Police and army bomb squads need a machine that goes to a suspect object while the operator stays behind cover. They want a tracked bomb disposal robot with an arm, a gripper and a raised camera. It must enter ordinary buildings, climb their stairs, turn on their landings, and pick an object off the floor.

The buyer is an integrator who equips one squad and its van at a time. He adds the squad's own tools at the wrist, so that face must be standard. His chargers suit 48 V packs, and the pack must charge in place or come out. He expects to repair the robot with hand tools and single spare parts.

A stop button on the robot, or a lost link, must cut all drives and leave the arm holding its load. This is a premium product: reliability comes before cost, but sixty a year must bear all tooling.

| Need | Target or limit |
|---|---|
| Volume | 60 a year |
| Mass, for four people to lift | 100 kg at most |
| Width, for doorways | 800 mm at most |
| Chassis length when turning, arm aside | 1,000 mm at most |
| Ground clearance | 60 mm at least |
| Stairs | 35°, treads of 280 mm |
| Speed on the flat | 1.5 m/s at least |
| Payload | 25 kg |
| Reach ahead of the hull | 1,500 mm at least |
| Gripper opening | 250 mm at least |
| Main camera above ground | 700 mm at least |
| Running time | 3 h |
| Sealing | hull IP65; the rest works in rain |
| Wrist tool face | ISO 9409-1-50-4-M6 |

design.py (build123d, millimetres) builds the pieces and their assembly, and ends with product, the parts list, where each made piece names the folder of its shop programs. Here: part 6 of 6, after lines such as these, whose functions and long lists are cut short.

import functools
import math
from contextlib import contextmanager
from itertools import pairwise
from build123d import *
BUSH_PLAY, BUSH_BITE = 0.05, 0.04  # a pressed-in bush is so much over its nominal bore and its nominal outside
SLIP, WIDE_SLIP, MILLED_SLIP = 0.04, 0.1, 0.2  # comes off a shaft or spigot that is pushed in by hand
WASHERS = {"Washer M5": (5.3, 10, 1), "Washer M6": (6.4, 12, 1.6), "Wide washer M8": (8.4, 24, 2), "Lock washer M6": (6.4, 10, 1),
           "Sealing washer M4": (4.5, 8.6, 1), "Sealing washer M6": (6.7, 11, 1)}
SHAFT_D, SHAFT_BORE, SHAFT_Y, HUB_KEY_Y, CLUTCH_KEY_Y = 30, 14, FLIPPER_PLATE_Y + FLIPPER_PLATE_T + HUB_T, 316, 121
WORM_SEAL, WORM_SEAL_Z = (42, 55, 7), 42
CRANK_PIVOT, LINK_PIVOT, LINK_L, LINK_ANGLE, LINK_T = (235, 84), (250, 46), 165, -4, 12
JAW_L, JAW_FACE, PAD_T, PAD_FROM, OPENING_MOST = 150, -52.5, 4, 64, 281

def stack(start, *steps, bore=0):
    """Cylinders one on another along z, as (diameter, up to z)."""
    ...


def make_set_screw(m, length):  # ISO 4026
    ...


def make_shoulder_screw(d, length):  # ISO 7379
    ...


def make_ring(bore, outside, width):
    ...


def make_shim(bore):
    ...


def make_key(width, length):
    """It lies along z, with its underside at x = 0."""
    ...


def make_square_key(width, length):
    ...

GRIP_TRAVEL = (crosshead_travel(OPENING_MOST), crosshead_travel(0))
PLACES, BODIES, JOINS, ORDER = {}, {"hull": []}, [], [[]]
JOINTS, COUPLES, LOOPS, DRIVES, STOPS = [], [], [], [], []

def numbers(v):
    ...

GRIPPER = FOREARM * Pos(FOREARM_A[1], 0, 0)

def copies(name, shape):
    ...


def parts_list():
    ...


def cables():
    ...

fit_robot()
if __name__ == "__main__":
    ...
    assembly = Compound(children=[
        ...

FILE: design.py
        *copies("Key 5x40", make_key(5, 40)),  # Key 5x40
        *copies("Key 6x14", make_key(6, 14)),  # Key 6x14
        *copies("Key 6x18", make_key(6, 18)),  # Key 6x18
        *copies("Key 8x20", make_key(8, 20)),  # Key 8x20
        *copies("Key 8x25", make_key(8, 25)),  # Key 8x25
        *copies("Key 8x36", make_key(8, 36)),  # Key 8x36
        *copies("Key 8x63", make_key(8, 63)),  # Key 8x63
        *copies("Lock washer M6", make_ring(*WASHERS["Lock washer M6"])),  # Lock washer M6
        *copies("Seal 30x37x4", make_ring(SHAFT_D - SLIP, 37 + BUSH_BITE, 4)),  # Seal 30x37x4
        *copies("Seal 30x47x7", make_ring(30, 47 + BUSH_BITE, 7)),  # Seal 30x47x7
        *copies("Seal 42x55x7", make_ring(WORM_SEAL[0], WORM_SEAL[1] + BUSH_BITE, WORM_SEAL[2])),  # Seal 42x55x7
        *copies("Sealing washer M4", make_ring(*WASHERS["Sealing washer M4"])),  # Sealing washer M4
        *copies("Sealing washer M6", make_ring(*WASHERS["Sealing washer M6"])),  # Sealing washer M6
        *copies("Set screw M4x6", make_set_screw(4, 6)),  # Set screw M4x6
        *copies("Set screw M5x8", make_set_screw(5, 8)),  # Set screw M5x8
        *copies("Set screw M6x12", make_set_screw(6, 12)),  # Set screw M6x12
        *copies("Shim 8x14", make_shim(8)),  # Shim 8x14
        *copies("Shim 16x22", make_shim(16)),  # Shim 16x22
        *copies("Shim 20x28", make_shim(20)),  # Shim 20x28
        *copies("Shim 30x42", make_shim(30)),  # Shim 30x42
        *copies("Shoulder screw 10x30", make_shoulder_screw(10, 30)),  # Shoulder screw 10x30
        *copies("Shoulder screw 16x20", make_shoulder_screw(16, 20)),  # Shoulder screw 16x20
        *copies("Shoulder screw 6x6", make_shoulder_screw(6, 6)),  # Shoulder screw 6x6
        *copies("Square key 10x22", make_square_key(10, 22)),  # Square key 10x22
        *copies("Stud M4x12", stack(0, (4, 12))),  # Stud M4x12
        *copies("Stud M4x20", stack(0, (4, 20))),  # Stud M4x20
        *copies("Washer M5", make_ring(*WASHERS["Washer M5"])),  # Washer M5
        *copies("Washer M6", make_ring(*WASHERS["Washer M6"])),  # Washer M6
        *copies("Wide washer M8", make_ring(*WASHERS["Wide washer M8"])),  # Wide washer M8
    ])

    product = {
        "name": "Tracked EOD robot with a telescopic arm",
        "yearly": 60,
        "pieces": parts_list(),
        "bodies": BODIES,
        "joins": JOINS,
        "joints": JOINTS,
        "loops": LOOPS,
        "couples": COUPLES,
        "stops": STOPS,
        "drives": DRIVES,
        # The arm's drives hold 25 kg in every pose; the hull does not. The controller weighs the load by the load pin and the joints' angles, and stops any move of arm or flippers
        # that would leave this chart; the tilt sensor narrows it on a slope. It is 75 % of the tipping load, level and with the flippers down. One payload stands for it
        #   kg at a reach from the waist of     800   1,000   1,250   1,500   1,750
        #   slewed up to 30 degrees              25      25      25      25      22
        #                45                      25      25      25      20      15
        #                60                      25      25      17      13      10
        #                90                      25      16      11       8       6
        "tools": [{"on": "Grip plate-1", "at": numbers((GRIPPER * Pos(CRANK_PIVOT[0] + LINK_L + (JAW_L + PAD_FROM) / 2, 0, 0)).position), "payload_kg": 25}],
        "cables": cables(),
        "order": ORDER[0],
        # The dowel holes of these pairs get their last reaming through both pieces, screwed together; the pieces are marked and stay a set
        "tolerances": {"together": [["Turret plate", "Cheek"], ["Elbow shaft", "Left forearm"], ["Elbow shaft", "Right forearm"], ["Jaw", "Jaw seat"],
                                    ["Worm housing", "Deck"], ["Worm housing", "Left side"], ["Flipper hub", "Flipper plate"], ["Flipper hub", "Left flipper plate"],
                                    ["Grip plate", "Grip flange"], ["Grip plate", "Grip block"]]},
        "show": [
            {"move": {"flippers": 35, "right track": 200, "left track": 200, "pan": -50, "tilt": -25}, "seconds": 1.2},
            {"move": {"flippers": 0, "shoulder": -28, "extend": -190, "elbow": 28, "roll": 90, "grip": GRIP_TRAVEL[0], "pan": -25}, "seconds": 1.6},
            {"move": {"shoulder": -30, "extend": -20, "elbow": 25, "tilt": -35}, "seconds": 0.9},
            {"move": {"grip": -6}, "seconds": 0.7},
            {"move": {"shoulder": 20, "extend": -120, "elbow": 10, "waist": 45, "pan": -10, "tilt": 0}, "seconds": 1.6},
        ],
        "spec": {"grams": 105000, "volts": 48, "ip": 65, "run_hours": 3},
    }
